Hand-over after the visit to the oncology laboratory

They need a benchtop cell separation instrument. It takes rare tumour cells out of a patient's blood by size, so that the cells can be counted and studied. Today they do this by hand and lose too many.

- **Volume:** 100 instruments a year.
- **Sample:** 8 mL of blood in a plastic 16 × 100 mm collection tube, bore 13.3 to 14 mm, 20 g at most when filled. One tube a run, handled in gloves. A run takes 2 hours at most, with wetting and rinsing.
- **Separation:** hold back the cells that will not pass a 6.5 µm gap at 99 mbar, then hand them over in 250 µL of buffer or less.
- **Disposable:** whatever holds the cells is used once. It also goes under their microscopes, so it must fit a 76 × 26 mm slide holder. The place where it is loaded must not shift when a sleeve catches it with 50 N.
- **Liquids:** one 500 mL, two 250 mL and one 100 mL laboratory bottle with GL45 necks, carried on the instrument and in sight.
- **Room:** 550 mm wide, 450 deep and 300 high, over everything that sticks out while it is loaded and run. The supply plug behind does not count.
- **Mass:** 12 kg dry, so that one person can carry it.
- **Supply:** a certified 24 V, 60 W adapter with a 5.5 × 2.1 mm plug.
- **Cleaning:** the outside is wiped daily with alcohol and dilute bleach, and both also go through the lines.
- **Safety:** a leak inside must be noticed and must stop the run. A power cut must stop the flow of blood.

The maker is a small laboratory instrument workshop. It cannot have steel moulds made for parts the size of a housing, and each instrument is built and tested by hand.

---

## What one run asks of the liquid path

A run wets the lines, passes 8 mL of blood through the gap, rinses, and washes the held cells out. I plan on 5 mL/h, so the blood takes 8 / 5 = 1.6 h.

Air must not reach the wetted gap. Its bubble point is about 2 × 0.055 N/m / 6.5 µm = 17 kPa, or 170 mbar, so air at 99 mbar would lodge there and block it.

## Air for the blood, a syringe for clean liquids

| Question | Chosen | Weighed | Why it loses |
|---|---|---|---|
| Moving the blood | Air pressure over the sample | Syringe pump | It sets flow, so a clogging gap drives the pressure past 99 mbar |
| Choosing a liquid | One six-way rotary valve | Six solenoid valves | Each leaves a dead leg where cleaner stays |
| Switching to harvest | Rotary valve turned by hand | The same valve with a motor | 164 mm long, for one turn a run |
| Bottles | Shelf at the front | Tray on top | 226 + 222 = 448 mm high |
| | | 500 mL bottle beside the body | 497 + 80 = 577 mm wide |
| Sample tube | Pivot inside a recess | Pivot 16 mm ahead of the front, so that the hanging tube clears the leaning face with room for fingers | 345 + 16 + 110 = 471 mm deep with the tube level |

A diaphragm pump, a reservoir and two solenoid valves hold the tube at 114 mbar: 99 for the flow and 15 to open the check valve before the waste bottle. At 5 mL/h about 1.6 m of 0.5 mm bore takes some 58 of the 99 (blood at 4 mPa s), so the gap sees about 41; bore or pressure has to be worked out anew. A relief valve opens at 200 mbar.

A bubble sensor sits 60 mm ahead of the tee where clean liquid joins. That length holds 60 × 0.196 mm² = 12 µL, over 8 s of blood but only 2 s of buffer, in which to shut the air and vent the tube; venting is to take 0.3 s.

## Washing the cells out backwards

The harvest valve has six ports and three arcs in its rotor. A 60° turn reverses the flow through the cassette and opens the harvest line. The cassette's chamber holds at most 832 mm² × 0.107 mm = 89 µL, and about 400 mm of 0.5 mm bore line holds 79 µL. The syringe pushes 210 µL.

Disc springs press each PTFE rotor on its head with 240 N. Over a face 17.8 across this is about 1 MPa, seven times the 1.4 bar at which the syringe's relief valve opens. Turning takes about 0.2 N m, and up to 0.3 over the harvest valve's detent. By hand that is at most 12 N at the pointer's tip, 25 mm out. The selector's geared motor gives 0.9 N m.

## The syringe axis

The 1 mL syringe has a 60 mm stroke and 17 mm² of bore, so 210 µL is 12.4 mm. At 1.4 bar the liquid needs 2.4 N, and I allow 50 N for plunger friction.

- **Motor:** 0.26 N m at 1 A, run at 0.45 A, gives 0.117 N m. Through a 2 mm lead at 40% efficiency, 2π × 0.117 × 0.4 / 0.002 = 147 N.
- **Guide:** the syringe stands 36 mm beside the screw, so 50 N puts 1.8 N m on the rail block. A block of this size bears about 7.
- **End stops:** the carriage meets metal 0.5 mm beyond each end of the stroke.

## Holding a tube that has no thread

The tube is twisted onto one O-ring on a stainless head. At 200 mbar, air on a 14 mm bore plus the tube's weight pull with 3.1 + 0.2 = 3.3 N. If the vent is blocked during a rinse, the line sensor stops the syringe at 200 mbar too, so the pull is again 3.3 N. I estimate that the wet ring holds 6 N. A stop at 300 mbar would make 4.8 N, which is thin for blood held by friction alone; with the lower stop the rinse may have to run slower. A 7 bar sensor can err by 1%, which is 70 mbar or 1.1 N, so the line has a 2 bar one, whose 1% is 0.3 N. It still reads past the 1.4 bar of the syringe's relief valve.

The head swings from plumb to level between two cheeks, held by wave washers. The tube's axis crosses the pivot's, so pushing the tube on does not swing it.

## A clamp that stays put

The cassette lies in a milled clamp on the right deck, near the harvest valve. Two face seals are squeezed 21%, about 23 N each, under a lid with an over-centre latch.

A 50 N knock at the open lid's edge, 63 mm up, gives 3.2 N m. Over 30 mm and two screws that is 53 N a screw, against about 500 N of preload when new, which creep in the ABS and rubber will lower. Two 4 mm pins take sliding, after up to 0.4 mm of play in their holes: 50 / (2 × 4 × 2.4) = 2.6 MPa in the cover's wall. The lid's own stop has only a 4.5 mm lever, so it sees 600 N. The hinge bushes then carry about 14 MPa.

## Materials and processes at 100 a year

| Pieces | Material | Process | What it asks of the shape |
|---|---|---|---|
| Cover | ABS V0, 2.4 mm | Pressure formed, routed, painted | 1.1° draft on the skirts, round edges |
| Recess liner; drip tray | ABS V0; PP | Vacuum formed | 3° draft in the recess |
| Base, side and rear panels | Steel DC01, 1.9 mm | Laser, bends where needed, powder coat | Straight bends, pressed or welded nuts |
| Fluidics plate, splash wall, brackets, fascia | Aluminium 5052 | Laser, bends where needed | Flat faces for fittings |
| Clamp, yoke, syringe drive, knob | Aluminium 6061 | Milled | Internal corners to suit a cutter |
| Sample head, lid ports | Stainless 316 | Turned | Round bodies, ports after |
| Valve housings, shafts; bushes | Stainless 303; bronze | Turned | Seats bored in one chucking |
| Valve heads, stator rings | PPS-GF40 | Turned, milled | An open seal face that can be lapped |
| Syringe block; air manifold | PPS-GF40; acetal | Milled | Straight crossing bores |
| Cassette body; film | PC | Moulded on a nickel insert; laser cut | Shallow relief on one face |

The 12 kg limit leaves room for a steel chassis. Motors, pump, solenoid valves, syringe, rail, lead screw, sensors, bottles and tube fittings are bought.

## Lines, wires and leaks

Inside, lines and wires to the cover have loops that let it rise 230 mm while they are connected. The main board stands behind a splash wall, and wires enter high through grommets. Each pin-out has its own plug, so no lead fits a header that would harm it.

A tray under the fluidics plate's joints and the unions' inner ends falls 3° to two sumps with probes. About 0.04 mL in a sump wets the pins, stops pump and syringe, and vents the sample. Without power the vent valve opens and the waste check valve shuts.

## Building and opening it

1. Fit the tray to the base. Build the fluidics plate on the bench, test it for leaks and fit it with splash wall, board and pump.
2. Add the side panels, the right one carrying the harvest valve, then the feet and the rear panel.
3. Fit display, recess, sample mount and clamp to the cover. Connect the lines, lower the cover and drive its eight screws.

For service the cover lifts with the clamp on it, so the bottles and the two lines at the clamp's lid come off first. The valve heads come off from the port side, so a rotor seal is changed with the housing in place.

## Check against the brief

The model below still lacks the clamp's bracket, the outer probes, the knob's switch, a front stop that works without the controller, and a bore or pressure that gives the gap its 99 mbar. All five hold up its release.

| Target | Result | Verdict |
|---|---|---|
| 100 a year, no large moulds | Formed cover, no steel mould; the only injection mould is slide-sized | Met |
| Tube of 20 g | 6 N estimated against 3.3 + 0.3 = 3.6 N at worst | To be tested |
| Handled in gloves | 24 mm beside the tube at the recess's mouth; up to 40 N to push it on | To be tested |
| 2 hours | 1.6 h for the blood | To be tested |
| 6.5 µm at 99 mbar | Gap set by moulded ribs; about 41 mbar reaches it | Pressure not met, to be worked out anew; gap to be measured |
| 250 µL | 210 µL pushed | Volume met, recovery to be tested |
| Used once, slide holder 76 × 26 | New cassette each run; 75.5 × 25.5, but 1.7 thick | Outline met, thickness to be tested |
| 50 N knock | No lifting at 53 N a screw when new, but 0.4 mm of slip is possible once the preload has crept; the formed floor under the clamp tilts an estimated 3° and springs back. A metal bracket on the chassis must hold the clamp from below, without play; its stiffness, and how it frees the cover for lifting, have to be worked out | Not met |
| Four GL45 bottles | On the front shelf | Met |
| 550 × 450 × 300 | About 497 × 409 × 270, tube level, clamp shut; the open lid reaches 260, but its lines may loop higher | Met with the clamp shut; open, to be measured |
| 12 kg | About 10 | To be weighed |
| 60 W, 5.5 × 2.1 plug | 1.6 A × 24 V = 38 W; jack 5.5 × 2.1 | Met by estimate |
| Alcohol and bleach | PC window, cassette, ABS liner, paint, aluminium, stainless 303 and 316, PPS and acetal bushes are the doubtful ones | To be tested; what fails must change material |
| Leak, power cut | Probes, with three to add outside; vent and check valves | Not met at the clamp, the sample head and the harvest valve; the rest to be tested |

Trade-offs I accept, the first three and the last only with the change named:

- Nothing senses the harvest knob. Left at harvest, it joins the sample line to waste, and the blood would be lost. A switch must keep the air valve shut and the vent open unless the knob stands at separation. Its place at the knob, and a sealed way for its wire through the right panel, have to be worked out.
- Leaks at the clamp, the sample head and the harvest valve miss the tray, so only the operator can notice them. Blood there can reach hands, so each place needs a dish with a probe that stops the run. Where each dish gathers its liquid, and how the probes' wires get inside without letting liquid in, have to be worked out.
- There is no separate stop button, and the switch is at the rear. The display's right-hand key, to be printed STOP (not in the model yet), is kept for this alone: it stops pump and syringe and vents the sample. It works through the controller, so if that hangs, only the rear switch or the supply plug is left. A stop at the front must therefore cut the 24 V itself; its place has to be worked out.
- Rotor load is not adjustable: 0.1 mm of wear costs about 25 N.
- Leads of the same kind can be crossed, which the test run must catch.
- The recess is 75 deep and 64 wide, so its formed wall will thin. Its ceiling carries the yoke, so the sheet must start thick enough to leave the 2 mm drawn there.

design.py (build123d, millimetres) builds the pieces and their assembly, and ends with product, the parts list, where each made piece names the folder of its shop programs. Its other words: bodies: what moves as one, the first standing still; joins: how the copies of a body hold; joints: a tree, each at 0 in the pose drawn; stops: copies that meet at the end of a range; couples: gears, screws, belts and cables; followers: pushed along until they touch; cables: drawn only; order: each copy with the way it comes from, and how far; show: about six seconds of the product at work; yearly: how many are made in a year; spec: the ratings, loads, sizes and flows of such a product; drives: what moves each axis; tools: tool points with their payload; unit: two parts of one bought reducer or screw. Part 1 of 4:

FILE: design.py
"""Benchtop cell separation instrument: x along the front, y to the rear, z up from the bench."""
import functools
import math

from build123d import *


UP = (Align.CENTER, Align.CENTER, Align.MIN)
DOWN = (Align.CENTER, Align.CENTER, Align.MAX)
CUT, KEEP = Mode.SUBTRACT, Mode.INTERSECT
FLIP = Rot(180, 0, 0)
SIDES = (1, -1)


def sin(a):
    return math.sin(math.radians(a))


def cos(a):
    return math.cos(math.radians(a))


def tan(a):
    return math.tan(math.radians(a))


def polar(r, a):
    return r * cos(a), r * sin(a)


# Threads: diameter, pitch
M2, M2_5, M3, M4, M12_FINE = (2, 0.4), (2.5, 0.45), (3, 0.5), (4, 0.7), (12, 1)
UNF_QUARTER = (6.35, 0.907)  # 1/4-28 flat-bottom fluid port for 1/16 inch tube
UNF_10 = (4.83, 0.794)  # 10-32 flat-bottom fluid port
UNF_6 = (3.5, 0.635)  # 6-40 flat-bottom fluid port
UNION_THREAD = (9.5, 1.058)  # 3/8-24
GL45 = (45, 4)
PORT_DEPTH, VALVE_PORT_DEPTH, SMALL_PORT_DEPTH = 9, 8, 6
TUBE_D, TUBE_WAY = 1.6, 1.7
STANDOFF_M4, WELD_NUT_HOLE, LUER_D = 7.1, 5, 4.2
SLOT_PLAY, LEAD_IN = 0.4, 0.3
PRESS, REAM_RUN = 0.015, 0.5  # a dowel's hole is reamed this much under size; under a thin dowel it runs on, to make room for the reamer's lead
NUT_M4, NUT_M3, CLEAR_M4, CLEAR_M3, CLEAR_M2_5 = 5.4, 4.2, 4.5, 3.4, 2.9  # holes for clinch nuts and for screws

# Cover
HALF, DEPTH, WALL, SIDE_DRAFT = 205, 345, 2.4, 1.1  # draft of the skirts
APRON_Z, SHELF_Z, FRONT_LEAN = 3, 44, 11
BAY_Y, BAY_LEAN = 107, 7
DECK = [(90, 188), (240, 219), (360, 223)]  # the deck's arc in the middle plane
CROWN_R = 1400
SPINE = [(-10, 213), (200, 225), (360, 226)]
NOSE_X, NOSE_HALF, NOSE_DRAFT, NOSE_R = 22, 58, 2, 26
EDGE_R, SHOULDER_R, BLEND_R, BROW_R = 5, 9, 7, 10
SKIRT, APRON_RETURN, REAR_SKIRT_Z = 16, 7, 193
POD_X, POD_HALF, POD_DRAFT, POD_SLOPE, POD_BACK, POD_RIDGE = -119, 51, 12, 32, 21, 30
POCKET_X, POCKET_Y, POCKET_Z = (99, 192), (100, 310), 196
COVER_HOLE = 5.5  # lets the plastic grow against the steel
COVER_SCREWS = [(49, 35), (125, 116), (160, 181), (322, 199)]  # y, z on each skirt
PORT_GROUPS = [(-98, 176), (162, 167)]  # x, z of the middle union in each bay
PORT_PITCH, PORT_SLOT, PORT_PLATE = 18, (49, 13), (58, 19)
PORT_HOLE, PORT_SCREWS = 12.2, [(s * PORT_PITCH / 2, 0) for s in SIDES]  # the left bay has a hole for each union, and two screws between them

# Display
LCD_Y, LCD_Z, LCD_WINDOW, LCD = 212, 231, (72, 24), (84, 31, 6.5)
KEYS = [(x, -24) for x in (-30, -10, 10, 30)]
KEY_STEM, KEY_TRAVEL, KEY_D, KEY_PLAY = 3.5, 0.25, 7, 0.3  # switch, standoff and key scatter by 0.25 together, so no key is pressed at rest
LAMP, OVERLAY_T = (31, 19), 0.28
PILLOW_D, PILLOW_H, PILLOW_SLOPE = 13, 0.5, 30  # embossed over each key; the switch clicks as the pillow comes flat, so the film is never stretched
LAMP_D, LAMP_STAND, PANE_T, PANE_LAP = 3.5, 2.8, 1, 2  # a tinted pane is stuck under the overlay's two openings, and laps them by this much
FASCIA, FASCIA_T, FASCIA_SINK = (90, 64), 1.21, 0.6  # the overlay's backing plate lies in a rebate of the pod, and carries the board
DISPLAY_HOLES = [(x, y) for x in (-40, 40) for y in (-34.5, 20.5)]
DISPLAY_STAND, BOARD_T = 10, 1.6  # standoffs flush with the plate's outer face: the formed wall, of any thickness to 7, has no part in the keys' play
DISPLAY_BOARD, DISPLAY_MIDDLE, DISPLAY_PLUG, LCD_PINS = (90, 63), -7, (-25, 19.5), (0, 12)

# Sample recess and mount
RECESS_UP, RECESS, RECESS_DEPTH, RECESS_DRAFT, RECESS_R = 118, (64, 126), 75, 3, 4
BEZEL, BEZEL_H, BEZEL_R, LINER_T = (87, 147), 4, 14, 2
NOSE_OPENING, NOSE_OPENING_UP = (68.6, 135), 2.2
PIVOT_BACK, PIVOT_DROP, TUBE_TILT, TUBE_SWING = 15, 11.5, 45, 90
HEAD_D, HEAD_TOP, HEAD_FLAT, HEAD_SEAT, HEAD_TIP = 21, 10, 10, -10, -24
# The tube is twisted onto one ring of 70 Shore, squeezed 13 to 27 % in bores of 14 to 13.3, which presses with 31 to 103 N. Wet, in the widest bore, it holds 6 N,
#   against 1.9 N at the working pressure and 3.3 N at the air relief and at the line sensor's stop; wiped damp, it takes 6 to 40 N to push the tube on.
SPIGOT_D, RING_Z, RING_GROOVE, RING_ROOT, RING_CORD = 13.1, -15.5, 3.3, 9.7, 2.5
BODY_RING_Z, BODY_RING_GROOVE, BODY_RING = -4, 2, (17, 1.5)  # the second black ring, round the head's body
DIP_L, DIP_WAY_D = 83, 1.2  # the dip tube below the tip, and the way from its port up to the blood line's
HEAD_WAYS = (3.1, -3.1)  # the dip line is the lower and the air line the upper when the tube swings out
PIVOT_D, PIVOT_L, PIVOT_THREAD, PIVOT_BUSH_D, STOP_R, STOP_GRIP, STOP_D = 5, 8, 5, 7, 7.7, 5, 3  # shoulder screws and a headless screw, fitted on the bench before the yoke goes in
CHEEK_IN, CHEEK_T, CHEEK_R, YOKE_BRIDGE, YOKE_END = 10.4, 6, 7, 28, 36
YOKE_SCREWS = [(s * (CHEEK_IN + CHEEK_T / 2), y) for s in SIDES for y in (14, 31)]
CEILING_SLOT, CEILING_SLOT_Y = (19, 39), 7.5
BLOOD_TUBE = (15.5, 13.5, 100)  # 16 x 100 plastic blood collection tube: outside, bore, length

# Chassis
SHEET, BEND_R = 1.9, 2
BEND = SHEET + BEND_R
UNDER_Z = 26
FLOOR_Z = UNDER_Z + 2 * SHEET
PANEL_FRONT, REAR_Y, BASE_HALF, LIP_Y = 14, 333, 197, 19
PANEL_FOOT, PANEL_RETURN = 30, 18  # the legs of a side panel's two flanges
EDGE_BREAK = 0.3  # the cut edges of side and rear panels that a hand meets are chamfered this much at 45 degrees before coating; drawn square
FEET = [(s * 180, y) for s in SIDES for y in (28, 318)]
PANEL_SCREWS = [(s * 180, 235) for s in SIDES]
SIDE_UNIONS = [(162, 156), (141, 132), (155, 107)]  # y, z: sample, buffer, waste
REAR_SCREWS = [(s * 188, z) for s in SIDES for z in (50, 175)]
LIP_SCREWS = [(s * 70, 42) for s in SIDES]
JACK, FUSE, SWITCH, SERVICE = (-165, 62), (-165, 90), (-165, 122), (-165, 152)  # x, z on the rear panel
PLATE_Y, PLATE_X, PLATE_TOP = 215, (-130, 172), 172  # fluidics plate
PLATE_FEET = [(x, PLATE_Y + 13) for x in (-110, 20, 150)]
PLATE_TIES = [(PLATE_Y + 13, z) for z in (48, 150)]
SPLASH_Y, SPLASH_TOP = (132, 328), 190
SPLASH_FEET = [(PLATE_X[0] - 13, y) for y in (146, 314)]
WIRE_WAYS, AIR_WAY, GROMMET_HOLE = [(190, 174), (272, 174)], (-110, 58), 18
TRAY_AT, TRAY, TRAY_H, TRAY_T = (35, 165), (326, 98), 10, 1.6  # from splash wall to right panel, under every wet joint inside
BASIN, BASIN_Y, TRAY_SCREWS = (322, 84), 5, [(s * 120, -43.5) for s in SIDES]
PROBE_Z, PROBE_OUT, PROBE_GAP, PROBE_PINS = 45.5, 13, 0.5, 5  # a probe's two pins end just over the floor of a sump
SUMPS = [(s * 90, PLATE_Y - PROBE_OUT - TRAY_AT[1]) for s in SIDES]  # one under the blood's joints, one under the waste line's union
SUMP_D, SUMP_DEPTH, TRAY_FALL = 9, 1, 3  # the whole floor falls to them: a puddle of 1 mL runs, and 0.04 mL in a sump wets the pins
PROBES_AT = [(TRAY_AT[0] + x, PROBE_Z) for x, _ in SUMPS]

# Main board
BOARD, BOARD_AT, BOARD_STAND = (150, 100), (235, 108), 8
BOARD_HOLES = [(x, y) for x in (-70, 70) for y in (-45, 45)]
JST = {"PH": (2, 3.9, 4.5, 6, 8), "XH": (2.5, 4.9, 5.75, 7, 10), "VH": (3.96, 3.9, 8.5, 9.4, 16.5)}  # pitch, length beyond the row of pins, depth, height of the header, height when mated
# Each pin-out has a series and pole count of its own, so that no lead fits a header that would harm it
SUPPLY_PLUG, COIL_PLUG, SENSOR_PLUG, MOTOR_PLUG = ("VH", 2), ("XH", 2), ("XH", 3), ("XH", 4)
PROBE_PLUG, SERVICE_PLUG, BUS_PLUG = ("PH", 2), ("PH", 3), ("PH", 4)
SUPPLY_PIN_HOLE = 1.7
PLUGS = {  # kind, x, y
    "supply": (SUPPLY_PLUG, -63, -5), "pump": (COIL_PLUG, -58, 42), "air valve": (COIL_PLUG, 28, 42), "vent valve": (COIL_PLUG, 41, 42),
    "left probe": (PROBE_PLUG, 54, 42), "right probe": (PROBE_PLUG, 64, 26),
    "selector fork": (SENSOR_PLUG, -24, 42), "syringe fork": (SENSOR_PLUG, 13, 42), "air sensor": (SENSOR_PLUG, 64, 14), "line sensor": (SENSOR_PLUG, 64, 0),
    "service": (SERVICE_PLUG, -20, -42), "bubble sensor": (SENSOR_PLUG, -40, -42),
    "selector motor": (MOTOR_PLUG, -42, 42), "syringe motor": (MOTOR_PLUG, -6, 42), "display": (BUS_PLUG, 63, -16)}

# Cassette clamp
CLAMP_AT, CLAMP, PAD_T = (148, 253), (60, 100, 30), 1
POST, POST_TOP, HINGE_X, HINGE_Z, HUB_R, CLAMP_SWING = 9, 20, 25.5, 9, 4.5, 95
CLAMP_FLOOR = HINGE_Z - HUB_R * (1 - cos(CLAMP_SWING)) / sin(CLAMP_SWING)  # lid and latch lie down on it when open
POST_IN = CLAMP[1] / 2 - POST
BED, BED_TOP, LID_UNDER, LID_FLOOR = (32, 80), 14.6, 15, 23
STOP_GAP = 0.3  # the shut lid clears the posts by this much, so that the latch always passes its centre
LEDGE_X, LEDGE_END, LEDGE_HALF, LATCH_TOP, ARCH_R = HINGE_X + 2.5, 29, 33, 26.5, 11.7
HINGE_PIN, HINGE_BUSH_D, BUSH_FLANGE, WAVE_GAP = 4, 5.5, 0.75, 0.6
KNUCKLE_OUT, KNUCKLE_IN = POST_IN - BUSH_FLANGE - 0.1, 30
LATCH_OUT, LATCH_IN = POST_IN - BUSH_FLANGE - WAVE_GAP, LEDGE_HALF + 0.5
CLAMP_WINDOW = (16, 48)
CLAMP_SCREWS, CLAMP_SCREW_L, CLAMP_THREAD, CLAMP_WASHER = [(0, s * 32) for s in SIDES], 12, 9, (12, 1)  # from under the cover into the base; washer: diameter, thickness
CLAMP_PINS, CLAMP_PIN, CLAMP_PIN_GRIP, CLAMP_PIN_HOLE = [(20, s * 24) for s in SIDES], (4, 16), 10, 4.4  # both on the latch's side, so the clamp goes on one way only
CASSETTE, CASSETTE_T, FILM_T, CASSETTE_PORTS = (25.5, 75.5), 1.5, 0.2, (-30.5, 30.5)  # microscope slide outline
KEY_NOTCH, KEY_NOTCH_AT, CASSETTE_PIN = 3, (8.5, 34.5), 2.5  # a pin of the clamp stands in this notch, so the cassette goes in one way only
LID_PORT_D, LID_PORT_FLANGE, LID_PORT_NOSE = 7, (9.5, 2), LID_UNDER - 0.2  # flange: diameter, and depth in the lid
SEAL_CORD, SEAL_SEAT = 1.78, (5, 6.4, 1.2)  # a dovetail (mouth, floor, depth) keeps the ring and leaves it room to bulge; squeezed 21 %, 23 N each

# Rotary valves; their axis is z, from the panel toward the head
VALVE_AT, VALVE_OUT, VALVE_D, BRACKET_T, BRACKET_R = (142, 74), 30, 34, 3.04, 3.2
HOUSING_L, VALVE_L, SEAL_FACE, ROTOR_D, VALVE_BORE = 22, 52, 36, 19, 19.2
HOUSING_FLOOR, BUSH_D, BUSH_NOSE, BUSH_TOP, TIGHT = 5, 12, -3, 6, 0.02  # a made bush or insert is this much larger than its bore
DISCS, DISC_H = 4, 0.65  # disc springs in series, each 0.85 when free: 240 N on the rotor seal, 0.2 N m to turn it; 0.1 of wear costs 25 N
SPRING_TOP = BUSH_TOP + DISCS * DISC_H
FLANGE_Z, FLANGE_D, DRUM_D, ROTOR_BACK, SHAFT_END, SHAFT_D = (SPRING_TOP + 5, SPRING_TOP + 11), 18.8, 17, 30, -20, 6
VALVE_PCR, HEAD_SCREWS, PANEL_HOLES, VALVE_HOLE = 13, (90, 210, 330), (30, 150, 270), 12.5
HEAD_DOWELS, DOWEL_D, DOWEL_GRIP, DOWEL_PLAY = (30, 150), 3, 5, 0.03  # they centre the head and let it on one way only
SEAL_R, PORT_SPLAY, HEAD_CROWN, PASSAGE_D, VALVE_STEP = 6.5, 20, 6, 0.8, 60
PORT_REACH = (HEAD_CROWN - SEAL_R) * sin(PORT_SPLAY) + (VALVE_L - SEAL_FACE) * cos(PORT_SPLAY)
KEY_PINS, PIN_D = [(5.5, 0), (-3.5, 0)], 2.5  # on unlike radii, so that a rotor seal fits one way only
NOTCH_R, NOTCH_AT, DETENT_ANGLE, DETENT_Z, BALL_D = 1.6, 10.4, 300, sum(FLANGE_Z) / 2, 2.5
KNOB_D, KNOB_Z, KNOB_BAR, KNOB_TIP, POINTER, KNOB_SCREW_Z = 36, (-6, -15, -27), 9, 25, 141, -10.5
KNOB_PIN_D, KNOB_PIN_R, KNOB_PIN_ANGLE, KNOB_PIN_GRIP, KNOB_SLOT_DEPTH = 5, 13.2, 60, 8.5, 4  # a pin in the housing runs in a slot of the knob
BRACKET_STUDS = [(s * 9, 16) for s in SIDES]
SELECTOR_AT, DISC_D, DISC_Z, HUB_D, HUB_END, HUB_SCREW = (115, 110), 42, (-11.4, -12.9), 16, -4.5, -8
OLDHAM_Z, OLDHAM_SCREWS, MOTOR_SHAFT_L = (-35.4, -13.4), (-16.5, -32.5), 20  # the coupling takes up what the bent bracket is out of line
HAT_HALF, HAT_WIDE, HAT_Z, HAT_SCREWS = 27, 40, -47, [(s * 40, y) for s in SIDES for y in (-12, 12)]
GEARBOX_PILOT, GEARBOX_HOLES = 14, [polar(11, a) for a in range(45, 360, 90)]
FORK_HOLES, BEAM_R = [(-7, s * 10) for s in SIDES], 19

# Syringe drive; x across, y up as in the product, z out of the frame's seat
DRIVE_X, FRAME_T, SEAT_T, SEAT_W, SCREW_Z = 4, 8, 6.5, 42, 22
FRAME_X, FRAME_Y, TOWER_TOP = (-31, 48), (40, 185), 219
BLOCK_T, BLOCK_Y, EAR_X, EAR_H, BEARING = 8, (48, 148), 16.5, 7, (4, 13, 5)
BEARING_SEAT = BEARING[1] - 0.015  # N7, a light press
RAIL_W, RAIL_Y, RAIL_HOLES, RAIL_SCREWS = 9, (52.5, 147.5), (60, 80, 100, 120, 140), (60, 80, 120, 140)
CARRIAGE_Y, STROKE, HOME_Y, LEAD = 100, 60, 130, 2  # the flag enters its fork 3 before the top of the stroke
OVERRUN = 0.5  # beyond each end of the stroke metal meets a bearing block; at the top the plunger is then still 2 clear of the glass
CARRIAGE_NOSE = BLOCK_Y[1] - HOME_Y - OVERRUN
SLIDE_HOLES = [(x, y) for x in (-7.5, 7.5) for y in (-5, 5)]  # MGN9C
SLIDE_H, CARRIAGE_T, LUG_Y, NUT_D, NUT_HOLES = 10, 3.5, (-15, -8.5), 9, (-7.5, 7.5)
SYRINGE_X, BARREL_Y, FLAG_TIP = 36, (129, 198), -20.5
NEMA_17 = [(x, y) for x in (-15.5, 15.5) for y in (-15.5, 15.5)]  # four M3 on 31, pilot 22
MOTOR_PLATE_SCREWS = [(s * 8, FRAME_Y[1] - BLOCK_T / 2) for s in SIDES]
TEE_BLOCK, TEE_CROSS = (24, TOWER_TOP - BARREL_Y[1], 37), 14.5  # 2.8 or more stands between any two of its ports
TEE_BLOCK_SCREWS = [(SYRINGE_X + s * 6, BARREL_Y[1] + 9) for s in SIDES]
FRAME_SCREWS = [(x, y) for x in (-26, 42) for y in (52, 162)]
HOME_FORK = (-BEAM_R, HOME_Y + 7)

# Air manifold, pump, reservoir and the fittings on the fluidics plate
MANIFOLD_AT, MANIFOLD, VALVE_ROW, GALLERY_Y, INLET_Y = (-80, 100), (46, 32, 28), (-7, 7), 3, -3
SOLENOID_SCREWS, MANIFOLD_SCREWS = (-11, 11), [(s * 17, -9) for s in SIDES]
PUMP_AT, PUMP_FEET, MOUNT_H = (10, 292), [(x, y) for x in (-22, 22) for y in (-12, 12)], 8
RESERVOIR_AT, RESERVOIR, CLIP_OUT, CLIPS = (-58, 56), (36, 70), 25, (-20, 20)
TEES_AT, TEE_SIZE, TEE_SCREW = [(140, 150), (72, 152)], (24, 24, 16), (-8, 0)  # in the sample line, and in the syringe's
WASTE_AT, WASTE_SIZE, WASTE_SCREWS = (96, 60), (36, 24, 16), [(s * 13, 7) for s in SIDES]
TRAP_AT, TRAP_SIZE, TRAP_SCREWS = (-56, 160), (34, 16, 20), [(s * 13, 0) for s in SIDES]
BUBBLE_AT, BUBBLE_HOLES, BUBBLE_SLOT = (106, 165), [(s * 10, 0) for s in SIDES], 11  # the blood line is clipped into this sensor ahead of its tee
INLINE_L = 21  # a check or relief valve stands this far out of its port

# Bottles with GL45 necks: diameter, shoulder, foot of the neck, rim
BOTTLE_500, BOTTLE_250, BOTTLE_100 = (80, 129, 156, 177), (66, 108, 118, 144), (52, 76, 82, 106)
CAP_D, CAP_H, CAP_TOP, INSERT_D, INSERT_FLANGE, INSERT_H, INSERT_PCR = 54, 27, 2, 30, (41, 3), 16, 7.5
BOTTLES = [(BOTTLE_500, -159, 66, 212), (BOTTLE_250, -78, 72, 323), (BOTTLE_250, 172, 52, 198), (BOTTLE_100, 118, 80, 200)]  # kind, x, y, turn


# ---------------------------------------------------------------- frames
def front_y(z):
    return (z - APRON_Z) * tan(FRONT_LEAN)


def bay_y(z):
    return BAY_Y + (z - SHELF_Z) * tan(BAY_LEAN)


def side_x(z, inset=0):
    return HALF - inset / cos(SIDE_DRAFT) - (z - APRON_Z) * tan(SIDE_DRAFT)


def facing(point, out, across=None):
    """A place whose z points out of a face."""
    return Plane(point, x_dir=across or ((0, 1, 0) if abs(out[0]) > 0.9 else (1, 0, 0)), z_dir=out).location


def on_side(side, y, z, inset=WALL):
    return facing((side * side_x(z, inset), y, z), (side * cos(SIDE_DRAFT), 0, sin(SIDE_DRAFT)))


def on_bay(x, z):
    return Location((x, bay_y(z), z), (90 - BAY_LEAN, 0, 0))


def on_plate(x, z):
    return Location((x, PLATE_Y, z), (90, 0, 0))


def on_splash(y, z):
    return facing((PLATE_X[0] - SHEET, y, z), (-1, 0, 0), (0, -1, 0))


def on_rear(x, z):
    return facing((x, REAR_Y + SHEET, z), (0, 1, 0))


def behind(place, thickness=SHEET):
    return place * Pos(0, 0, -thickness) * FLIP


def spread(place, points, z=0):
    return [place * Pos(x, y, z) for x, y in points]


NOSE = Location((NOSE_X, 0, APRON_Z), (90 - FRONT_LEAN, 0, 0)) * Pos(0, RECESS_UP, 0)
YOKE_IN_NOSE = Pos(0, RECESS[1] / 2, 0) * Rot(-90 - RECESS_DRAFT, 0, 0) * Pos(0, PIVOT_BACK, -PIVOT_DROP)
CEILING = YOKE_IN_NOSE * Pos(0, 0, PIVOT_DROP + LINER_T)
CEILING_FALL = FRONT_LEAN + RECESS_DRAFT
YOKE = NOSE * YOKE_IN_NOSE
SAMPLE = YOKE * Rot(CEILING_FALL - TUBE_TILT, 0, 0)
POD = Location((POD_X, LCD_Y, LCD_Z), (POD_SLOPE, 0, 0))
KEYPAD = POD * Pos(0, 0, FASCIA_T - FASCIA_SINK)
DISPLAY = KEYPAD * Pos(0, 0, -DISPLAY_STAND - BOARD_T)
CLAMP_SEAT = Pos(*CLAMP_AT, POCKET_Z)
CLAMP_BASE = CLAMP_SEAT * Pos(0, 0, PAD_T)
HARVEST = Pos(side_x(VALVE_AT[1], WALL), *VALVE_AT) * Rot(0, -SIDE_DRAFT, 0) * Pos(VALVE_OUT, 0, 0) * Rot(-90, 0, 0)
SELECTOR = on_plate(*SELECTOR_AT)
DRIVE = on_plate(DRIVE_X, 0) * Pos(0, 0, SEAT_T)
CARRIAGE = DRIVE * Pos(0, CARRIAGE_Y, 0)
MAIN = on_splash(*BOARD_AT) * Pos(0, 0, BOARD_STAND - SHEET)
UPRIGHT = Rot(-90, 0, 0)  # turns z onto y
VALVE_PORTS = [Rot(0, 0, a) * Pos(SEAL_R, 0, SEAL_FACE) * Rot(0, PORT_SPLAY, 0) * Pos(0, 0, PORT_REACH) for a in range(0, 360, VALVE_STEP)]
CENTRE_PORT = Pos(0, 0, VALVE_L)
INSERT_PORTS = [Pos(*polar(INSERT_PCR, a), INSERT_H) for a in (0, 120, 240)]
MANIFOLD_INLETS = [facing((x, -MANIFOLD[1] / 2, MANIFOLD[2] / 2), (0, -1, 0)) for x in VALVE_ROW]
MANIFOLD_ENDS = [facing((s * MANIFOLD[0] / 2, GALLERY_Y, MANIFOLD[2] / 2), (s, 0, 0)) for s in SIDES]
RELIEF_PORT = facing((0, MANIFOLD[1] / 2, MANIFOLD[2] / 2), (0, 1, 0))
TEE_PORTS = [facing((0, 0, SCREW_Z), (0, -1, 0)), facing((TEE_BLOCK[0] / 2, TEE_CROSS, SCREW_Z), (1, 0, 0)), Pos(0, TEE_CROSS, TEE_BLOCK[2])]  # barrel, sensor, line
UP_BRANCH_DOWN = [facing((*polar(TEE_SIZE[0] / 2, a), TEE_SIZE[2] / 2), (*polar(1, a), 0)) for a in (90, 0, 270)]
WASTE_PORTS = ([facing((s * WASTE_SIZE[0] / 2, -3, WASTE_SIZE[2] / 2), (s, 0, 0)) for s in SIDES]
               + [facing((s * 6, WASTE_SIZE[1] / 2, WASTE_SIZE[2] / 2), (0, 1, 0)) for s in SIDES])  # cassette, bottle, selector, relief valve
TRAP_PORTS = [facing((s * 5.5, TRAP_SIZE[1] / 2, TRAP_SIZE[2] / 2), (0, 1, 0)) for s in SIDES]  # sample head, manifold
INLINE_PORT = Pos(0, 0, INLINE_L)


# ---------------------------------------------------------------- features
def core(thread):
    """The tap drill."""
    return round(thread[0] - thread[1], 1 if thread[0] > 3 else 2)


def turned(profile):
    """A solid of revolution about z from (radius, z) corners."""
    with BuildPart() as solid:
        with BuildSketch(Plane.XZ):
            Polygon(*profile, align=None)
        revolve(axis=Axis.Z)
    return solid.part


def sink(places, profile):
    """Cuts a stepped hole below each place of the part being built; profile: (radius, depth) from its mouth down."""
    tool = turned([(0, 0.5), (profile[0][0], 0.5), *[(r, -depth) for r, depth in profile[1:]]])
    with Locations(*places):
        add(tool, mode=CUT)


def point(d):
    """The height of a 118 degree drill's point."""
    return d / 2 / tan(59)


def drill(places, d, depth, flat=False):
    sink(places, [(d / 2, 0), (d / 2, depth), (0, depth + (0 if flat else point(d)))])


def seat(places, d, depth):
    """A flat-bottomed hole for a pin, bush, shaft or bearing, with a lead-in at its mouth."""
    sink(places, [(d / 2 + LEAD_IN + 0.5, 0), (d / 2, LEAD_IN), (d / 2, depth), (0, depth)])


def tap(places, thread, length, depth=None, flat=False):
    """A blind thread, drilled three pitches deeper unless depth says otherwise."""
    r, depth = core(thread) / 2, depth or length + 3 * thread[1]
    sink(places, [(thread[0] / 2, 0), (thread[0] / 2, length), (r, length), (r, depth), (0, depth + (0 if flat else point(2 * r)))])


def port_thread(thread, depth):
    return round(depth - 1.5 * thread[1] - 0.15, 1)


def port(places, thread=UNF_QUARTER, depth=PORT_DEPTH):
    """Its flat floor stops the tube's end, and the nut presses a flangeless ferrule on it."""
    tap(places, thread, port_thread(thread, depth), depth, flat=True)


def stop_slot(r, start, swing, pin):
    """An arc whose ends meet a pin on radius r at the angles start and start + swing."""
    short = math.degrees(SLOT_PLAY / 2 / r)
    with BuildSketch() as slot:
        with BuildLine(mode=Mode.PRIVATE):
            path = CenterArc((0, 0), r, start + short, swing - 2 * short)
        SlotArc(path, pin + SLOT_PLAY)
    return slot.sketch


def flange(root, toward, along, length, leg, angle=90, t=SHEET, r=BEND_R):
    """A bend and its leg. root: the middle of the flat's edge, on the face inside the bend; toward: that face's normal; along: the way off the flat."""
    with BuildPart() as lip:
        with BuildSketch(Plane(root, x_dir=along, z_dir=Vector(along).cross(Vector(toward)))):
            with BuildLine():
                inner, outer = (CenterArc((0, r), radius, -90, angle) for radius in (r, r + t))
                Line(inner @ 0, outer @ 0)
                Polyline(inner @ 1, inner @ 1 + (inner % 1) * leg, outer @ 1 + (outer % 1) * leg, outer @ 1)
            make_face()
        extrude(amount=length / 2, both=True)
    return lip.part


# ---------------------------------------------------------------- cover, liner and display
def creases(shape):
    """The edges at which two faces meet at an angle."""
    faces = {}
    for face in shape.faces():
        for edge in face.edges():
            faces.setdefault(edge, []).append(face)
    return ShapeList(e for e, f in faces.items() if len(f) == 2 and f[0].normal_at(e @ 0.5).get_angle(f[1].normal_at(e @ 0.5)) > 2)


def under_arc(points, inset):
    with BuildSketch(Plane.YZ) as side:
        with BuildLine():
            arc = ThreePointArc(*[(y, z - inset) for y, z in points])
            Polyline(arc @ 1, (points[2][0], -20), (points[0][0], -20), arc @ 0)
        make_face()
    return side.sketch


def leaning_block(face_y, lean, inset, half):
    with BuildPart() as block:
        with BuildSketch(Plane.YZ):
            Polygon((face_y(-10) + inset / cos(lean), -10), (DEPTH + 8, -10), (DEPTH + 8, 260), (face_y(260) + inset / cos(lean), 260), align=None)
        extrude(amount=half, both=True)
    return block.part


def shelf_and_nose(inset):
    def half(z):
        return NOSE_HALF - inset - (z - SHELF_Z) * tan(NOSE_DRAFT)

    shelf, wide = SHELF_Z - inset, HALF + 10
    with BuildPart() as side:
        extrude(under_arc(SPINE, inset), amount=wide + 20, both=True)
        add(leaning_block(front_y, FRONT_LEAN, inset, wide + 10), mode=KEEP)
        fillet(side.edges().filter_by(Axis.X).filter_by(lambda e: e.center().Z > 200).sort_by(Axis.Y)[0], NOSE_R - inset)
    with BuildPart() as front:
        with BuildSketch(Plane.XZ.offset(20)) as face:
            Polygon((-wide, -10), (wide, -10), (wide, shelf), (NOSE_X + half(shelf), shelf), (NOSE_X + half(260), 260),
                    (NOSE_X - half(260), 260), (NOSE_X - half(shelf), shelf), (-wide, shelf), align=None)
            fillet(face.vertices().filter_by(lambda v: abs(v.X) < HALF and 0 < v.Y < 100), BLEND_R + inset)
        extrude(amount=-DEPTH - 30)
        add(side.part, mode=KEEP)
        fillet(creases(front.part).filter_by(within_plan), SHOULDER_R - inset)
    return front.part


def within_plan(edge):
    return abs(edge.center().X) < HALF and edge.center().Y < DEPTH and edge.center().Z > 0


def crowned_deck(inset):
    axis = Axis((0, 0, DECK[1][1] - CROWN_R), (0, 1, 0))
    with BuildPart() as deck:
        revolve(under_arc(DECK, inset).rotate(axis, -15), axis, 30)
        add(leaning_block(bay_y, BAY_LEAN, inset, HALF + 12), mode=KEEP)
        fillet(deck.edges().filter_by(lambda e: e.center().Z > 150 and abs(e.center().X) < 50).sort_by(Axis.Y)[0], BROW_R - inset)
    return deck.part


def display_pod(inset):
    y, z = LCD_Y + POD_RIDGE * cos(POD_SLOPE), LCD_Z + POD_RIDGE * sin(POD_SLOPE)
    low = 178
    with BuildPart() as pod:
        with BuildSketch(Plane.YZ.offset(POD_X)):
            Polygon((y - (z - low) / tan(POD_SLOPE), low), (y + (z - low) / tan(POD_BACK), low), (y, z), align=None)
            if inset:
                offset(amount=-inset, kind=Kind.INTERSECTION)
        extrude(amount=100, both=True)
        with BuildSketch(Plane.XZ.offset(-100)):
            with Locations((POD_X, low + 4)):
                Trapezoid(2 * (POD_HALF - inset / cos(POD_DRAFT) + (z - low - 4) * tan(POD_DRAFT)), 80, 90 - POD_DRAFT, align=(Align.CENTER, Align.MIN))
        extrude(amount=-400, mode=KEEP)
        fillet(pod.edges().filter_by(Axis.X).sort_by(Axis.Z)[-1], BROW_R - inset)
        with Locations((POD_X, 100, low)):
            Box(200, DEPTH - 105, 100, align=(Align.CENTER, Align.MIN, Align.MIN), mode=KEEP)
        fillet([e for e in creases(pod.part) if e.center().Y < DEPTH - 10 and e.center().Z > low + 10], BLEND_R - inset)
    return pod.part


def clamp_pocket(inset):
    with BuildPart() as pocket:
        with BuildSketch(Plane.XY.offset(POCKET_Z - inset)):
            with Locations((sum(POCKET_X) / 2, sum(POCKET_Y) / 2)):
                RectangleRounded(POCKET_X[1] - POCKET_X[0] + 2 * inset, POCKET_Y[1] - POCKET_Y[0] + 2 * inset, 8 + inset)
        extrude(amount=40, taper=-5)
        fillet(pocket.edges().group_by(Axis.Z)[0], 2 + inset)
    return pocket.part


@functools.cache
def skin(inset):
    """The cover's body as one solid, its faces set in by inset."""
    with BuildPart() as body:
        add(shelf_and_nose(inset))
        add(crowned_deck(inset))
        fillet(creases(body.part).filter_by(within_plan), BLEND_R - 0.5 + inset)
        with BuildSketch(Plane.XY.offset(-10)):
            with Locations((0, DEPTH - inset + (REAR_SKIRT_Z + 10) * tan(SIDE_DRAFT))):
                Rectangle(2 * side_x(-10, inset), DEPTH + 30, align=(Align.CENTER, Align.MAX))
        extrude(amount=280, taper=SIDE_DRAFT, mode=KEEP)
        fillet(creases(body.part).filter_by(lambda e: e.center().Z > -9), EDGE_R - inset)
        add(display_pod(inset))
        fillet(creases(body.part).filter_by(lambda e: e.center().Z > 190), 4 + inset)
        add(clamp_pocket(inset), mode=CUT)
        fillet(creases(body.part).filter_by(lambda e: e.center().Z > 190 and e.center().X > NOSE_X), WALL + 1 - inset)
    return body.part


def side_profile(inset):
    """What lies under the shelf, the bay's wall and the deck as seen from the side, set in by inset."""
    fall = CROWN_R - math.sqrt(CROWN_R ** 2 - side_x(REAR_SKIRT_Z) ** 2)
    lean = inset / cos(BAY_LEAN)
    with BuildSketch(Plane.YZ) as side:
        with BuildLine():
            arc = ThreePointArc(*[(y, z - fall - inset) for y, z in DECK])
            Polyline(arc @ 1, (DECK[2][0], -10), (DECK[0][0], -10), arc @ 0)
        make_face()
        Polygon((bay_y(-10) + lean, -10), (400, -10), (400, 260), (bay_y(260) + lean, 260), align=None, mode=KEEP)
        Polygon((-10, -10), (200, -10), (200, SHELF_Z - inset), (-10, SHELF_Z - inset), align=None)
        fillet(side.vertices().filter_by(lambda v: 100 < v.X < 200 and v.Y > 0), BLEND_R)
    return side.sketch_local


def trim_profile(inset=0):
    """The open side below the skirts."""
    with BuildSketch() as side:
        add(side_profile(SKIRT + inset))
        Polygon((front_y(-20) + APRON_RETURN + inset, -20), (400, -20), (400, 260), (front_y(260) + APRON_RETURN + inset, 260), align=None, mode=KEEP)
        fillet(side.vertices().sort_by_distance((0, SHELF_Z, 0))[0], 3.3)
    return side.sketch


def pane_outline(play=0):
    with BuildSketch() as pane:
        RectangleRounded(*(size + 2 * (PANE_LAP + play) for size in LCD_WINDOW), 2 + play)
        with Locations((LAMP[0], LAMP[1] - 5)):
            SlotCenterToCenter(10, LAMP_D + 2 * (PANE_LAP + play) - 0.5, rotation=90)
    return pane.sketch


def fascia_outline(play=0):
    with BuildSketch() as outline:
        with Locations((0, DISPLAY_MIDDLE)):
            RectangleRounded(*(size + 2 * play for size in FASCIA), 4 + play)
    return outline.sketch


def display_openings():
    """Display, lamp, standoffs and keys all pass through the pod's wall without touching it."""
    with BuildSketch() as holes:
        RectangleRounded(LCD[0] + 2, LCD[1] + 2, 2.2)
        with Locations(*[(x, y - 4) for x, y in DISPLAY_HOLES + [LAMP] if y > 0]):
            SlotCenterToCenter(8, 5.6, rotation=90)
        with Locations(*[(x, y) for x, y in DISPLAY_HOLES if y < 0]):
            Circle(2.8)
        with Locations(*KEYS):
            Circle(KEY_D / 2 + 1.5)
    return holes.sketch


def port_openings():
    """In the left bay, and in the right."""
    with BuildSketch() as holes:
        with GridLocations(PORT_PITCH, 0, 3, 1):
            Circle(PORT_HOLE / 2)
    with BuildSketch() as slot:
        SlotOverall(*PORT_SLOT)
    return holes.sketch, slot.sketch


def port_screws():
    return spread(on_bay(*PORT_GROUPS[0]), PORT_SCREWS)


def nose_opening():
    with BuildSketch() as opening:
        with Locations((0, NOSE_OPENING_UP)):
            RectangleRounded(*NOSE_OPENING, RECESS_R + LINER_T + 0.5)
    return opening.sketch


def make_cover():
    with BuildPart() as cover:
        add(skin(0))
        add(skin(WALL), mode=CUT)
        split(bisect_by=Plane.XY.offset(APRON_Z))
        with BuildSketch(Plane.YZ):
            add(trim_profile())
        extrude(amount=HALF + 10, both=True, mode=CUT)
        with BuildSketch(Plane(NOSE)):
            add(nose_opening())
        extrude(amount=2 * WALL, both=True, mode=CUT)
        with BuildSketch(Plane(POD)):
            add(display_openings())
        extrude(amount=2 * WALL, both=True, mode=CUT)
        with BuildSketch(Plane(POD)):
            add(fascia_outline(0.3))
        extrude(amount=FASCIA_SINK, both=True, mode=CUT)
        for (x, z), openings in zip(PORT_GROUPS, port_openings()):
            with BuildSketch(Plane(on_bay(x, z))):
                add(openings)
            extrude(amount=2 * WALL, both=True, mode=CUT)
        drill(port_screws(), CLEAR_M3, WALL + 0.5)
        drill([on_side(s, y, z, 0) for s in SIDES for y, z in COVER_SCREWS], COVER_HOLE, WALL + 0.5)
        drill(spread(CLAMP_SEAT, CLAMP_SCREWS), COVER_HOLE, WALL + 0.5)
        drill(spread(CLAMP_SEAT, CLAMP_PINS), CLAMP_PIN_HOLE, WALL + 0.5)
    return cover.part


def recess_room(grow):
    with BuildPart() as room:
        with BuildSketch(Plane.XY.offset(10)):
            RectangleRounded(*(size + 2 * grow + 20 * tan(RECESS_DRAFT) for size in RECESS), RECESS_R + grow + 4)
        extrude(amount=-RECESS_DEPTH - 10 - grow, taper=RECESS_DRAFT)
        fillet(room.edges().group_by(Axis.Z)[0], 3 + grow)
    return room.part


def bezel_bead(inset):
    """The raised rim round the recess as a solid ring, its faces set in by inset."""
    with BuildPart() as bead:
        with BuildSketch(Plane.XY.offset(-3)):
            RectangleRounded(*(size - 2 * inset + 6 * tan(5) for size in BEZEL), BEZEL_R - inset)
        extrude(amount=BEZEL_H + 3 - inset, taper=5)
        add(recess_room(inset), mode=CUT)
        fillet(bead.edges().group_by(Axis.Z)[-1], 3 - inset)
    return bead.part


def make_liner():
    with BuildPart() as liner:
        add(bezel_bead(0))
        add(bezel_bead(LINER_T), mode=CUT)
        split(bisect_by=Plane.XY)
        with BuildPart():
            add(recess_room(LINER_T))
            add(recess_room(0), mode=CUT)
            split(bisect_by=Plane.XY, keep=Keep.BOTTOM)
        with BuildSketch(Plane(CEILING)):
            with Locations((0, CEILING_SLOT_Y)):
                RectangleRounded(*CEILING_SLOT, 2.5)
            with Locations(*YOKE_SCREWS):
                Circle(CLEAR_M3 / 2)
        extrude(amount=LINER_T + 0.5, both=True, mode=CUT)
    return liner.part


def overlay_outline():
    with BuildSketch() as outline:
        add(fascia_outline())
        RectangleRounded(*LCD_WINDOW, 0.8, mode=CUT)
        with Locations(LAMP):
            Circle(LAMP_D / 2, mode=CUT)
    return outline.sketch


def pillows(lift):
    """Under the film (lift 0), or on top of it."""
    r = PILLOW_D / 2 + lift * tan(PILLOW_SLOPE / 2)
    with BuildPart() as bumps:
        with Locations(*KEYS):
            add(turned([(0, lift), (r, lift), (r - PILLOW_H / tan(PILLOW_SLOPE), lift + PILLOW_H), (0, lift + PILLOW_H)]))
    return bumps.part


def make_overlay():
    """It is unbroken over the keys; with the pane it makes one sealed face that can be wiped down."""
    with BuildPart() as overlay:
        extrude(overlay_outline(), amount=OVERLAY_T, dir=(0, 0, 1))
        add(pillows(OVERLAY_T))
        add(pillows(0), mode=CUT)
    return overlay.part


def make_display_window():
    with BuildPart() as pane:
        extrude(pane_outline(), amount=PANE_T, dir=(0, 0, -1))
    return pane.part


def make_fascia_plate():
    with BuildPart() as plate:
        with BuildSketch():
            add(fascia_outline())
            add(pane_outline(0.5), mode=CUT)
            with Locations(*KEYS):
                Circle(PILLOW_D / 2, mode=CUT)
            with Locations(*DISPLAY_HOLES):
                Circle(NUT_M3 / 2, mode=CUT)
        extrude(amount=-FASCIA_T)
    return plate.part


KEY_Z, KEY_SOCKET = 4.6, (KEY_STEM - 0.1, 2.5)
KEY_H = DISPLAY_STAND + PILLOW_H - KEY_PLAY - KEY_Z


def make_key():
    """It is half as wide as its pillow, so that the film bends freely round it."""
    with BuildPart() as key:
        Cylinder(KEY_D / 2, KEY_H, align=UP)
        chamfer(key.edges().sort_by(Axis.Z)[-1], EDGE)
        drill([FLIP], *KEY_SOCKET, flat=True)
    return key.part


def make_display_board():
    with BuildPart() as board:
        with BuildSketch():
            with Locations((0, DISPLAY_MIDDLE)):
                RectangleRounded(*DISPLAY_BOARD, 2)
            with Locations(*DISPLAY_HOLES):
                Circle(1.6, mode=CUT)
            with Locations(*[(LAMP[0] + s * 1.27, LAMP[1]) for s in SIDES]):
                Circle(0.45, mode=CUT)
        extrude(amount=BOARD_T)
    return board.part


def make_main_board():
    with BuildPart() as board:
        with BuildSketch():
            RectangleRounded(*BOARD, 2)
            with Locations(*BOARD_HOLES):
                Circle(1.6, mode=CUT)
            with Locations(PLUGS["supply"][1:]):
                with GridLocations(JST[SUPPLY_PLUG[0]][0], 0, SUPPLY_PLUG[1], 1):
                    Circle(SUPPLY_PIN_HOLE / 2, mode=CUT)
        extrude(amount=BOARD_T)
    return board.part


def make_port_plate():
    with BuildPart() as plate:
        with BuildSketch():
            RectangleRounded(*PORT_PLATE, 5)
            with GridLocations(PORT_PITCH, 0, 3, 1):
                Circle(4.85, mode=CUT)
        extrude(amount=SHEET)
    return plate.part


def make_left_port_plate():
    with BuildPart() as plate:
        add(make_port_plate())
        punch(spread(Pos(), PORT_SCREWS, SHEET), M3[0])
    return plate.part


# ---------------------------------------------------------------- chassis
def punch(places, d, t=SHEET):
    """Holes through a sheet, below each place."""
    drill(places, d, t + 0.5, flat=True)


def on_floor(points):
    return spread(Pos(), points, FLOOR_Z)


def make_base():
    front, rear = LIP_Y + BEND, REAR_Y - BEND
    with BuildPart() as base:
        with Locations((0, (front + rear) / 2, FLOOR_Z)):
            Box(2 * BASE_HALF, rear - front, SHEET, align=DOWN)
        add(flange((0, front, FLOOR_Z), (0, 0, 1), (0, -1, 0), 320, SHELF_Z - WALL - FLOOR_Z - BEND_R))  # carries the shelf
        add(flange((0, rear, FLOOR_Z), (0, 0, 1), (0, 1, 0), 320, 19))
        punch(on_floor(FEET + PANEL_SCREWS), NUT_M4)
        punch(on_floor(PLATE_FEET + SPLASH_FEET), CLEAR_M4)
        punch(spread(Pos(*TRAY_AT, FLOOR_Z), TRAY_SCREWS), STANDOFF_M4)
        punch(spread(Pos(*PUMP_AT, FLOOR_Z), PUMP_FEET), CLEAR_M3)
        punch([on_rear(x, z) * Pos(0, 0, -SHEET) for x, z in LIP_SCREWS], NUT_M4)
    return base.part


def valve_nut_places():
    """On the inside of the right panel."""
    return [HARVEST * facing((-VALVE_OUT - SHEET, y, z), (-1, 0, 0)) for y, z in BRACKET_STUDS]


def side_panel(side):
    """The right panel, drilled for that side."""
    turn, inside = 90 + SIDE_DRAFT, WALL + SHEET
    low = UNDER_Z + BEND + BEND_R * sin(SIDE_DRAFT)
    rear, inward = REAR_Y - BEND, Vector(-cos(SIDE_DRAFT), 0, -sin(SIDE_DRAFT))
    face = Plane((side_x(low, inside), 0, low), x_dir=(0, 1, 0), z_dir=-inward)
    with BuildPart() as panel:
        with BuildSketch(face):
            with Locations((0, -low)):
                add(side_profile(EDGE_R + 0.3))
            Polygon((PANEL_FRONT, 0), (rear, 0), (rear, 200), (100, 200), (PANEL_FRONT + 7, 12), (PANEL_FRONT, 5), align=None, mode=KEEP)
        extrude(amount=SHEET)
        add(flange(face.from_local_coords(((PANEL_FRONT + rear) / 2, 0)), inward, -face.y_dir, rear - PANEL_FRONT, PANEL_FOOT, turn))
        add(flange(face.from_local_coords((rear, 82)), inward, (0, 1, 0), 160, PANEL_RETURN))
        punch([Pos(x, y, UNDER_Z + SHEET) for x, y in FEET + PANEL_SCREWS if x > 0], CLEAR_M4)
        punch([on_side(1, y, z) for y, z in COVER_SCREWS], WELD_NUT_HOLE)
        punch([on_rear(x, z) * Pos(0, 0, -SHEET) for x, z in REAR_SCREWS if x > 0], NUT_M4)
        if side > 0:
            punch([on_side(1, y, z) for y, z in SIDE_UNIONS], UNION_THREAD[0] + 0.2)
            punch(valve_nut_places(), CLEAR_M4)
    return panel.part


def make_right_panel():
    return side_panel(1)


def make_left_panel():
    with BuildPart() as panel:
        add(mirror(side_panel(-1), Plane.YZ, mode=Mode.PRIVATE))
    return panel.part


def make_rear_panel():
    with BuildPart() as panel:
        with BuildSketch(Plane.XZ.offset(-REAR_Y)):
            with Locations((0, UNDER_Z)):
                RectangleRounded(392, 175, 3, align=(Align.CENTER, Align.MIN))
            with Locations(*REAR_SCREWS, *LIP_SCREWS):
                Circle(CLEAR_M4 / 2, mode=CUT)
            for at, d in ((JACK, 8.2), (FUSE, 12.2), (SERVICE, 8.2)):
                with Locations(at):
                    Circle(d / 2, mode=CUT)
            with Locations(SWITCH):
                Rectangle(19.2, 12.9, mode=CUT)
            with Locations((0, 130)):
                with GridLocations(12, 0, 16, 1):
                    SlotOverall(60, 4, rotation=90, mode=CUT)
        extrude(amount=-SHEET)
    return panel.part


def fork_on_plate():
    return behind(SELECTOR) * Rot(0, 0, 90) * Pos(-BEAM_R, 0, 0)


def clip_places():
    return [behind(on_plate(RESERVOIR_AT[0] + x, RESERVOIR_AT[1])) for x in CLIPS]

def fitting_screws():
    """On the front of the plate: tees, waste block, trap and leak probes."""
    return ([on_plate(*tee) * Pos(*TEE_SCREW) for tee in TEES_AT] + spread(on_plate(*WASTE_AT), WASTE_SCREWS)
            + spread(on_plate(*TRAP_AT), TRAP_SCREWS) + [on_plate(*probe) for probe in PROBES_AT])


def bubble_screws():
    return spread(on_plate(*BUBBLE_AT), BUBBLE_HOLES)


def make_fluidics_plate():
    left, right, low, back = PLATE_X[0] + BEND, PLATE_X[1] - BEND, FLOOR_Z + BEND, PLATE_Y + SHEET
    with BuildPart() as plate:
        with Locations((left, PLATE_Y, low)):
            Box(right - left, SHEET, PLATE_TOP - low, align=Align.MIN)
        add(flange(((left + right) / 2, back, low), (0, 1, 0), (0, 0, -1), right - left - 4, 17))
        for x, way in ((left, -1), (right, 1)):
            add(flange((x, back, (low + 3 + PLATE_TOP) / 2), (0, 1, 0), (way, 0, 0), PLATE_TOP - low - 3, 17))
        punch(spread(Pos(), PLATE_FEET, FLOOR_Z + SHEET) + [on_splash(y, z) * Pos(0, 0, -SHEET) for y, z in PLATE_TIES], NUT_M4)
        punch(spread(on_plate(DRIVE_X, 0), FRAME_SCREWS) + spread(on_plate(*MANIFOLD_AT), MANIFOLD_SCREWS), CLEAR_M4)
        punch([SELECTOR], VALVE_HOLE)
        punch(spread(SELECTOR, [polar(VALVE_PCR, a) for a in PANEL_HOLES]), CLEAR_M3)
        punch(spread(SELECTOR, HAT_SCREWS) + spread(fork_on_plate(), FORK_HOLES) + clip_places() + fitting_screws() + bubble_screws(), NUT_M3)
        punch([on_plate(*AIR_WAY)], GROMMET_HOLE)
    return plate.part


def make_splash_wall():
    (front, rear), low, face = SPLASH_Y, FLOOR_Z + BEND, PLATE_X[0] - SHEET
    with BuildPart() as wall:
        with BuildSketch(Plane.YZ.offset(face)) as side:
            Polygon((front, low), (rear, low), (rear, SPLASH_TOP), (front + 25, SPLASH_TOP), (front, SPLASH_TOP - 15), align=None)
            fillet(side.vertices().filter_by(lambda v: v.Y > low + 1), 5)
        extrude(amount=SHEET)
        add(flange((face, (front + rear) / 2, low), (-1, 0, 0), (0, 0, -1), rear - front, 17))
        punch(spread(Pos(), SPLASH_FEET, FLOOR_Z + SHEET), NUT_M4)
        punch([on_splash(*at) for at in PLATE_TIES], CLEAR_M4)
        punch([on_splash(*at) for at in WIRE_WAYS], GROMMET_HOLE)
        punch(spread(on_splash(*BOARD_AT), BOARD_HOLES), NUT_M3)
    return wall.part


TRAY_RIM = TRAY_H - 2 + TRAY_T


def tray_room(grow):
    """Its floor is two shallow funnels, each with a sump at its foot; the left one is mirrored."""
    top, floor, reach, foot = TRAY_H + 5, TRAY_T - grow, 160, SUMP_D / 2 + grow * tan(22.5)
    with BuildPart() as room:
        with BuildSketch(Plane.XY.offset(top)):
            with Locations((BASIN[0] / 2 + grow, BASIN_Y)):
                RectangleRounded(BASIN[0] / 2 + 25, BASIN[1] + 2 * grow, 10 + grow, align=(Align.MAX, Align.CENTER))
        extrude(amount=floor - top, taper=10)
        with Locations(SUMPS[0]):
            add(turned([(0, floor + SUMP_DEPTH - foot * tan(TRAY_FALL)), (reach, floor + SUMP_DEPTH + (reach - foot) * tan(TRAY_FALL)), (reach, top + 1), (0, top + 1)]), mode=KEEP)
        fillet(creases(room.part).filter_by(lambda e: e.center().Z < top - 1), 2 + grow)
        with Locations(SUMPS[0]):
            add(turned([(0, floor), (foot, floor), (foot + 1.5 * SUMP_DEPTH, floor + 1.5 * SUMP_DEPTH), (0, floor + 1.5 * SUMP_DEPTH)]))
        split(bisect_by=Plane.YZ)
        mirror(about=Plane.YZ)
    return room.part


def make_drip_tray():
    with BuildPart() as tray:
        add(tray_room(TRAY_T))
        with Locations((0, 0, TRAY_RIM)):
            Box(*TRAY, TRAY_T, align=DOWN)
        split(bisect_by=Plane.XY.offset(TRAY_RIM), keep=Keep.BOTTOM)
        add(tray_room(0), mode=CUT)
        punch(spread(Pos(), TRAY_SCREWS, TRAY_RIM), CLEAR_M4, TRAY_T)
    return tray.part


# ---------------------------------------------------------------- sample mount
def head_profile():
    r, spigot = HEAD_D / 2, SPIGOT_D / 2
    return [(0, HEAD_TIP), (spigot - 0.8, HEAD_TIP), (spigot, HEAD_TIP + 1.5), (spigot, HEAD_SEAT), (BLOOD_TUBE[0] / 2, HEAD_SEAT),
            (BLOOD_TUBE[0] / 2, HEAD_SEAT + 1.5), (r, HEAD_SEAT + 4), (r, HEAD_TOP - 1), (r - 1, HEAD_TOP), (0, HEAD_TOP)]


HEAD_GROOVES = [(RING_Z, RING_GROOVE, RING_ROOT), (BODY_RING_Z, BODY_RING_GROOVE, BODY_RING[0])]  # middle, width, root
HEAD_MOUTHS, PIVOT_HOLES = [Pos(0, y, HEAD_TOP) for y in HEAD_WAYS], [facing((s * HEAD_FLAT, 0, 0), (s, 0, 0)) for s in SIDES]
DIP_PORT = Pos(0, HEAD_WAYS[0], HEAD_TIP) * FLIP
STOP_HOLE = facing((HEAD_FLAT, 0, STOP_R), (1, 0, 0))
PIVOT_TAP, STOP_TAP = (PIVOT_THREAD + 1.1, PIVOT_THREAD + 2.3), (STOP_GRIP + 0.8, STOP_GRIP + 1.8)  # thread, hole


def make_sample_head():
    """The dip tube has a port of its own in the tip, and is changed from the recess."""
    with BuildPart() as head:
        add(turned(head_profile()))
        for z, wide, root in HEAD_GROOVES:
            add(turned([(root / 2, z - wide / 2), (HEAD_D, z - wide / 2), (HEAD_D, z + wide / 2), (root / 2, z + wide / 2)]), mode=CUT)
        Box(2 * HEAD_FLAT, 30, 60, mode=KEEP)
        tap(PIVOT_HOLES, M4, *PIVOT_TAP, flat=True)
        tap([STOP_HOLE], M3, *STOP_TAP, flat=True)
        port(HEAD_MOUTHS + [DIP_PORT], UNF_6, SMALL_PORT_DEPTH)
        for mouth, d in zip(HEAD_MOUTHS, (DIP_WAY_D, TUBE_WAY)):
            drill([mouth], d, HEAD_TOP - HEAD_TIP)
    return head.part


YOKE_THREAD = 5.5


def make_yoke():
    out = CHEEK_IN + CHEEK_T
    with BuildPart() as yoke:
        with BuildSketch(Plane.YZ) as side:
            Polygon((-CHEEK_R, -CHEEK_R), (CHEEK_R, -CHEEK_R), (YOKE_END, 0), (YOKE_END, PIVOT_DROP), (-CHEEK_R, PIVOT_DROP), align=None)
            fillet(side.vertices().filter_by(lambda v: v.Y < -1), CHEEK_R - 0.5)
        extrude(amount=out, both=True)
        seat([facing((s * out, 0, 0), (s, 0, 0)) for s in SIDES], PIVOT_BUSH_D, out)
        with BuildSketch():
            with Locations((0, YOKE_BRIDGE)):
                RectangleRounded(2 * CHEEK_IN, 60, 3.5, align=(Align.CENTER, Align.MAX))
        extrude(amount=20, both=True, mode=CUT)
        with BuildSketch(Plane.YZ.offset(out)):  # its ends stop the head plumb and level
            add(stop_slot(STOP_R, CEILING_FALL, TUBE_SWING, STOP_D))
        extrude(amount=-CHEEK_T - 1, mode=CUT)
        tap(spread(Pos(), YOKE_SCREWS, PIVOT_DROP), M3, YOKE_THREAD)
    return yoke.part


def make_yoke_plate():  # spreads the yoke's load over the liner
    with BuildPart() as plate:
        with BuildSketch():
            with Locations((0, 24)):
                RectangleRounded(38, 30, 2)
            with Locations((0, CEILING_SLOT_Y)):
                RectangleRounded(*CEILING_SLOT, 2.5, mode=CUT)
            with Locations(*YOKE_SCREWS):
                Circle(CLEAR_M3 / 2, mode=CUT)
        extrude(amount=SHEET)
    return plate.part


# ---------------------------------------------------------------- cassette clamp
def hinge_places(side, y):
    """On the axis of the lid (side -1) or the latch, facing out at both ends."""
    return [facing((side * HINGE_X, s * y, HINGE_Z), (0, s, 0)) for s in SIDES]


LID_MOUTHS = [Pos(0, y, LID_FLOOR) for y in CASSETTE_PORTS]
LID_SEATS = [behind(p, LID_FLOOR - LID_UNDER) for p in LID_MOUTHS]
LID_BUSH_DEPTH, LID_TOE, TONGUE_HALF, LATCH_UNDER, LEDGE_TOP = 7, 5, 31, 19.5, 18.5
LATCH_WALL = LEDGE_X + 0.05  # it stops the latch on the lid's tongue
HOOK_TIP, RAMP, RAMP_WIDE = HINGE_X - HUB_R, 12, 6.35  # the ramp draws the lid down from 1.4 above shut, with 20 N at the thumb
RAMP_FACE = Pos(HINGE_X, 0, LID_FLOOR) * Rot(0, RAMP, 0) * Pos(0.4 - RAMP_WIDE / 2, 0, 0)
TAB_X, TAB_HALF, TAB_T = 14, 12, 2  # it stands up from the open latch, for a finger
POCKET_FLOOR, CASSETTE_PIN_GRIP = BED_TOP - CASSETTE_T - FILM_T, 4.5
CLAMP_TAPS, CLAMP_PIN_SEATS = ([p * FLIP for p in spread(Pos(), points)] for points in (CLAMP_SCREWS, CLAMP_PINS))


def make_clamp_base():
    with BuildPart() as base:
        Box(*CLAMP[:2], CLAMP_FLOOR, align=UP)
        with BuildSketch() as bed:
            RectangleRounded(*BED, 2)
            Rectangle(LEDGE_END, 2 * LEDGE_HALF - 1, align=(Align.MIN, Align.CENTER))
            fillet(bed.vertices().filter_by(lambda v: abs(v.X - BED[0] / 2) < 0.01 and abs(v.Y) < LEDGE_HALF), 2.5)
        extrude(amount=BED_TOP)
        with Locations((LEDGE_END, 0, 0)):
            Box(POST, 2 * LEDGE_HALF - 1, LEDGE_TOP, align=(Align.MAX, Align.CENTER, Align.MIN))
        for y in (POST_IN, -CLAMP[1] / 2):
            with BuildSketch(Plane.XZ.offset(-y)) as posts:
                with Locations(*[(s * HINGE_X, 0) for s in SIDES]):
                    Rectangle(POST, POST_TOP - STOP_GAP, align=(Align.CENTER, Align.MIN))
                chamfer(posts.vertices().group_by(Axis.Y)[-1], 2.5)
            extrude(amount=-POST)
        with BuildSketch(Plane.XY.offset(BED_TOP)):
            RectangleRounded(CASSETTE[0] + 0.4, CASSETTE[1] + 0.4, 2.5)
        extrude(amount=POCKET_FLOOR - BED_TOP, mode=CUT)
        with BuildSketch(Plane.XY.offset(BED_TOP)):
            with Locations((-BED[0] / 2, 0)):
                RectangleRounded(12, 18, 2.5)  # a finger gets under the cassette here
        extrude(amount=CLAMP_FLOOR - BED_TOP, mode=CUT)
        seat([Pos(*KEY_NOTCH_AT, POCKET_FLOOR)], CASSETTE_PIN - PRESS, CASSETTE_PIN_GRIP + REAM_RUN)
        with BuildSketch():
            RectangleRounded(*CLAMP_WINDOW, 6)
        extrude(amount=BED_TOP, mode=CUT)
        seat([p for s in SIDES for p in hinge_places(s, CLAMP[1] / 2)], HINGE_PIN - PRESS, POST + 0.3)
        tap(CLAMP_TAPS, M4, CLAMP_THREAD, flat=True)
        seat(CLAMP_PIN_SEATS, CLAMP_PIN[0] - PRESS, CLAMP_PIN_GRIP + REAM_RUN)
    return base.part
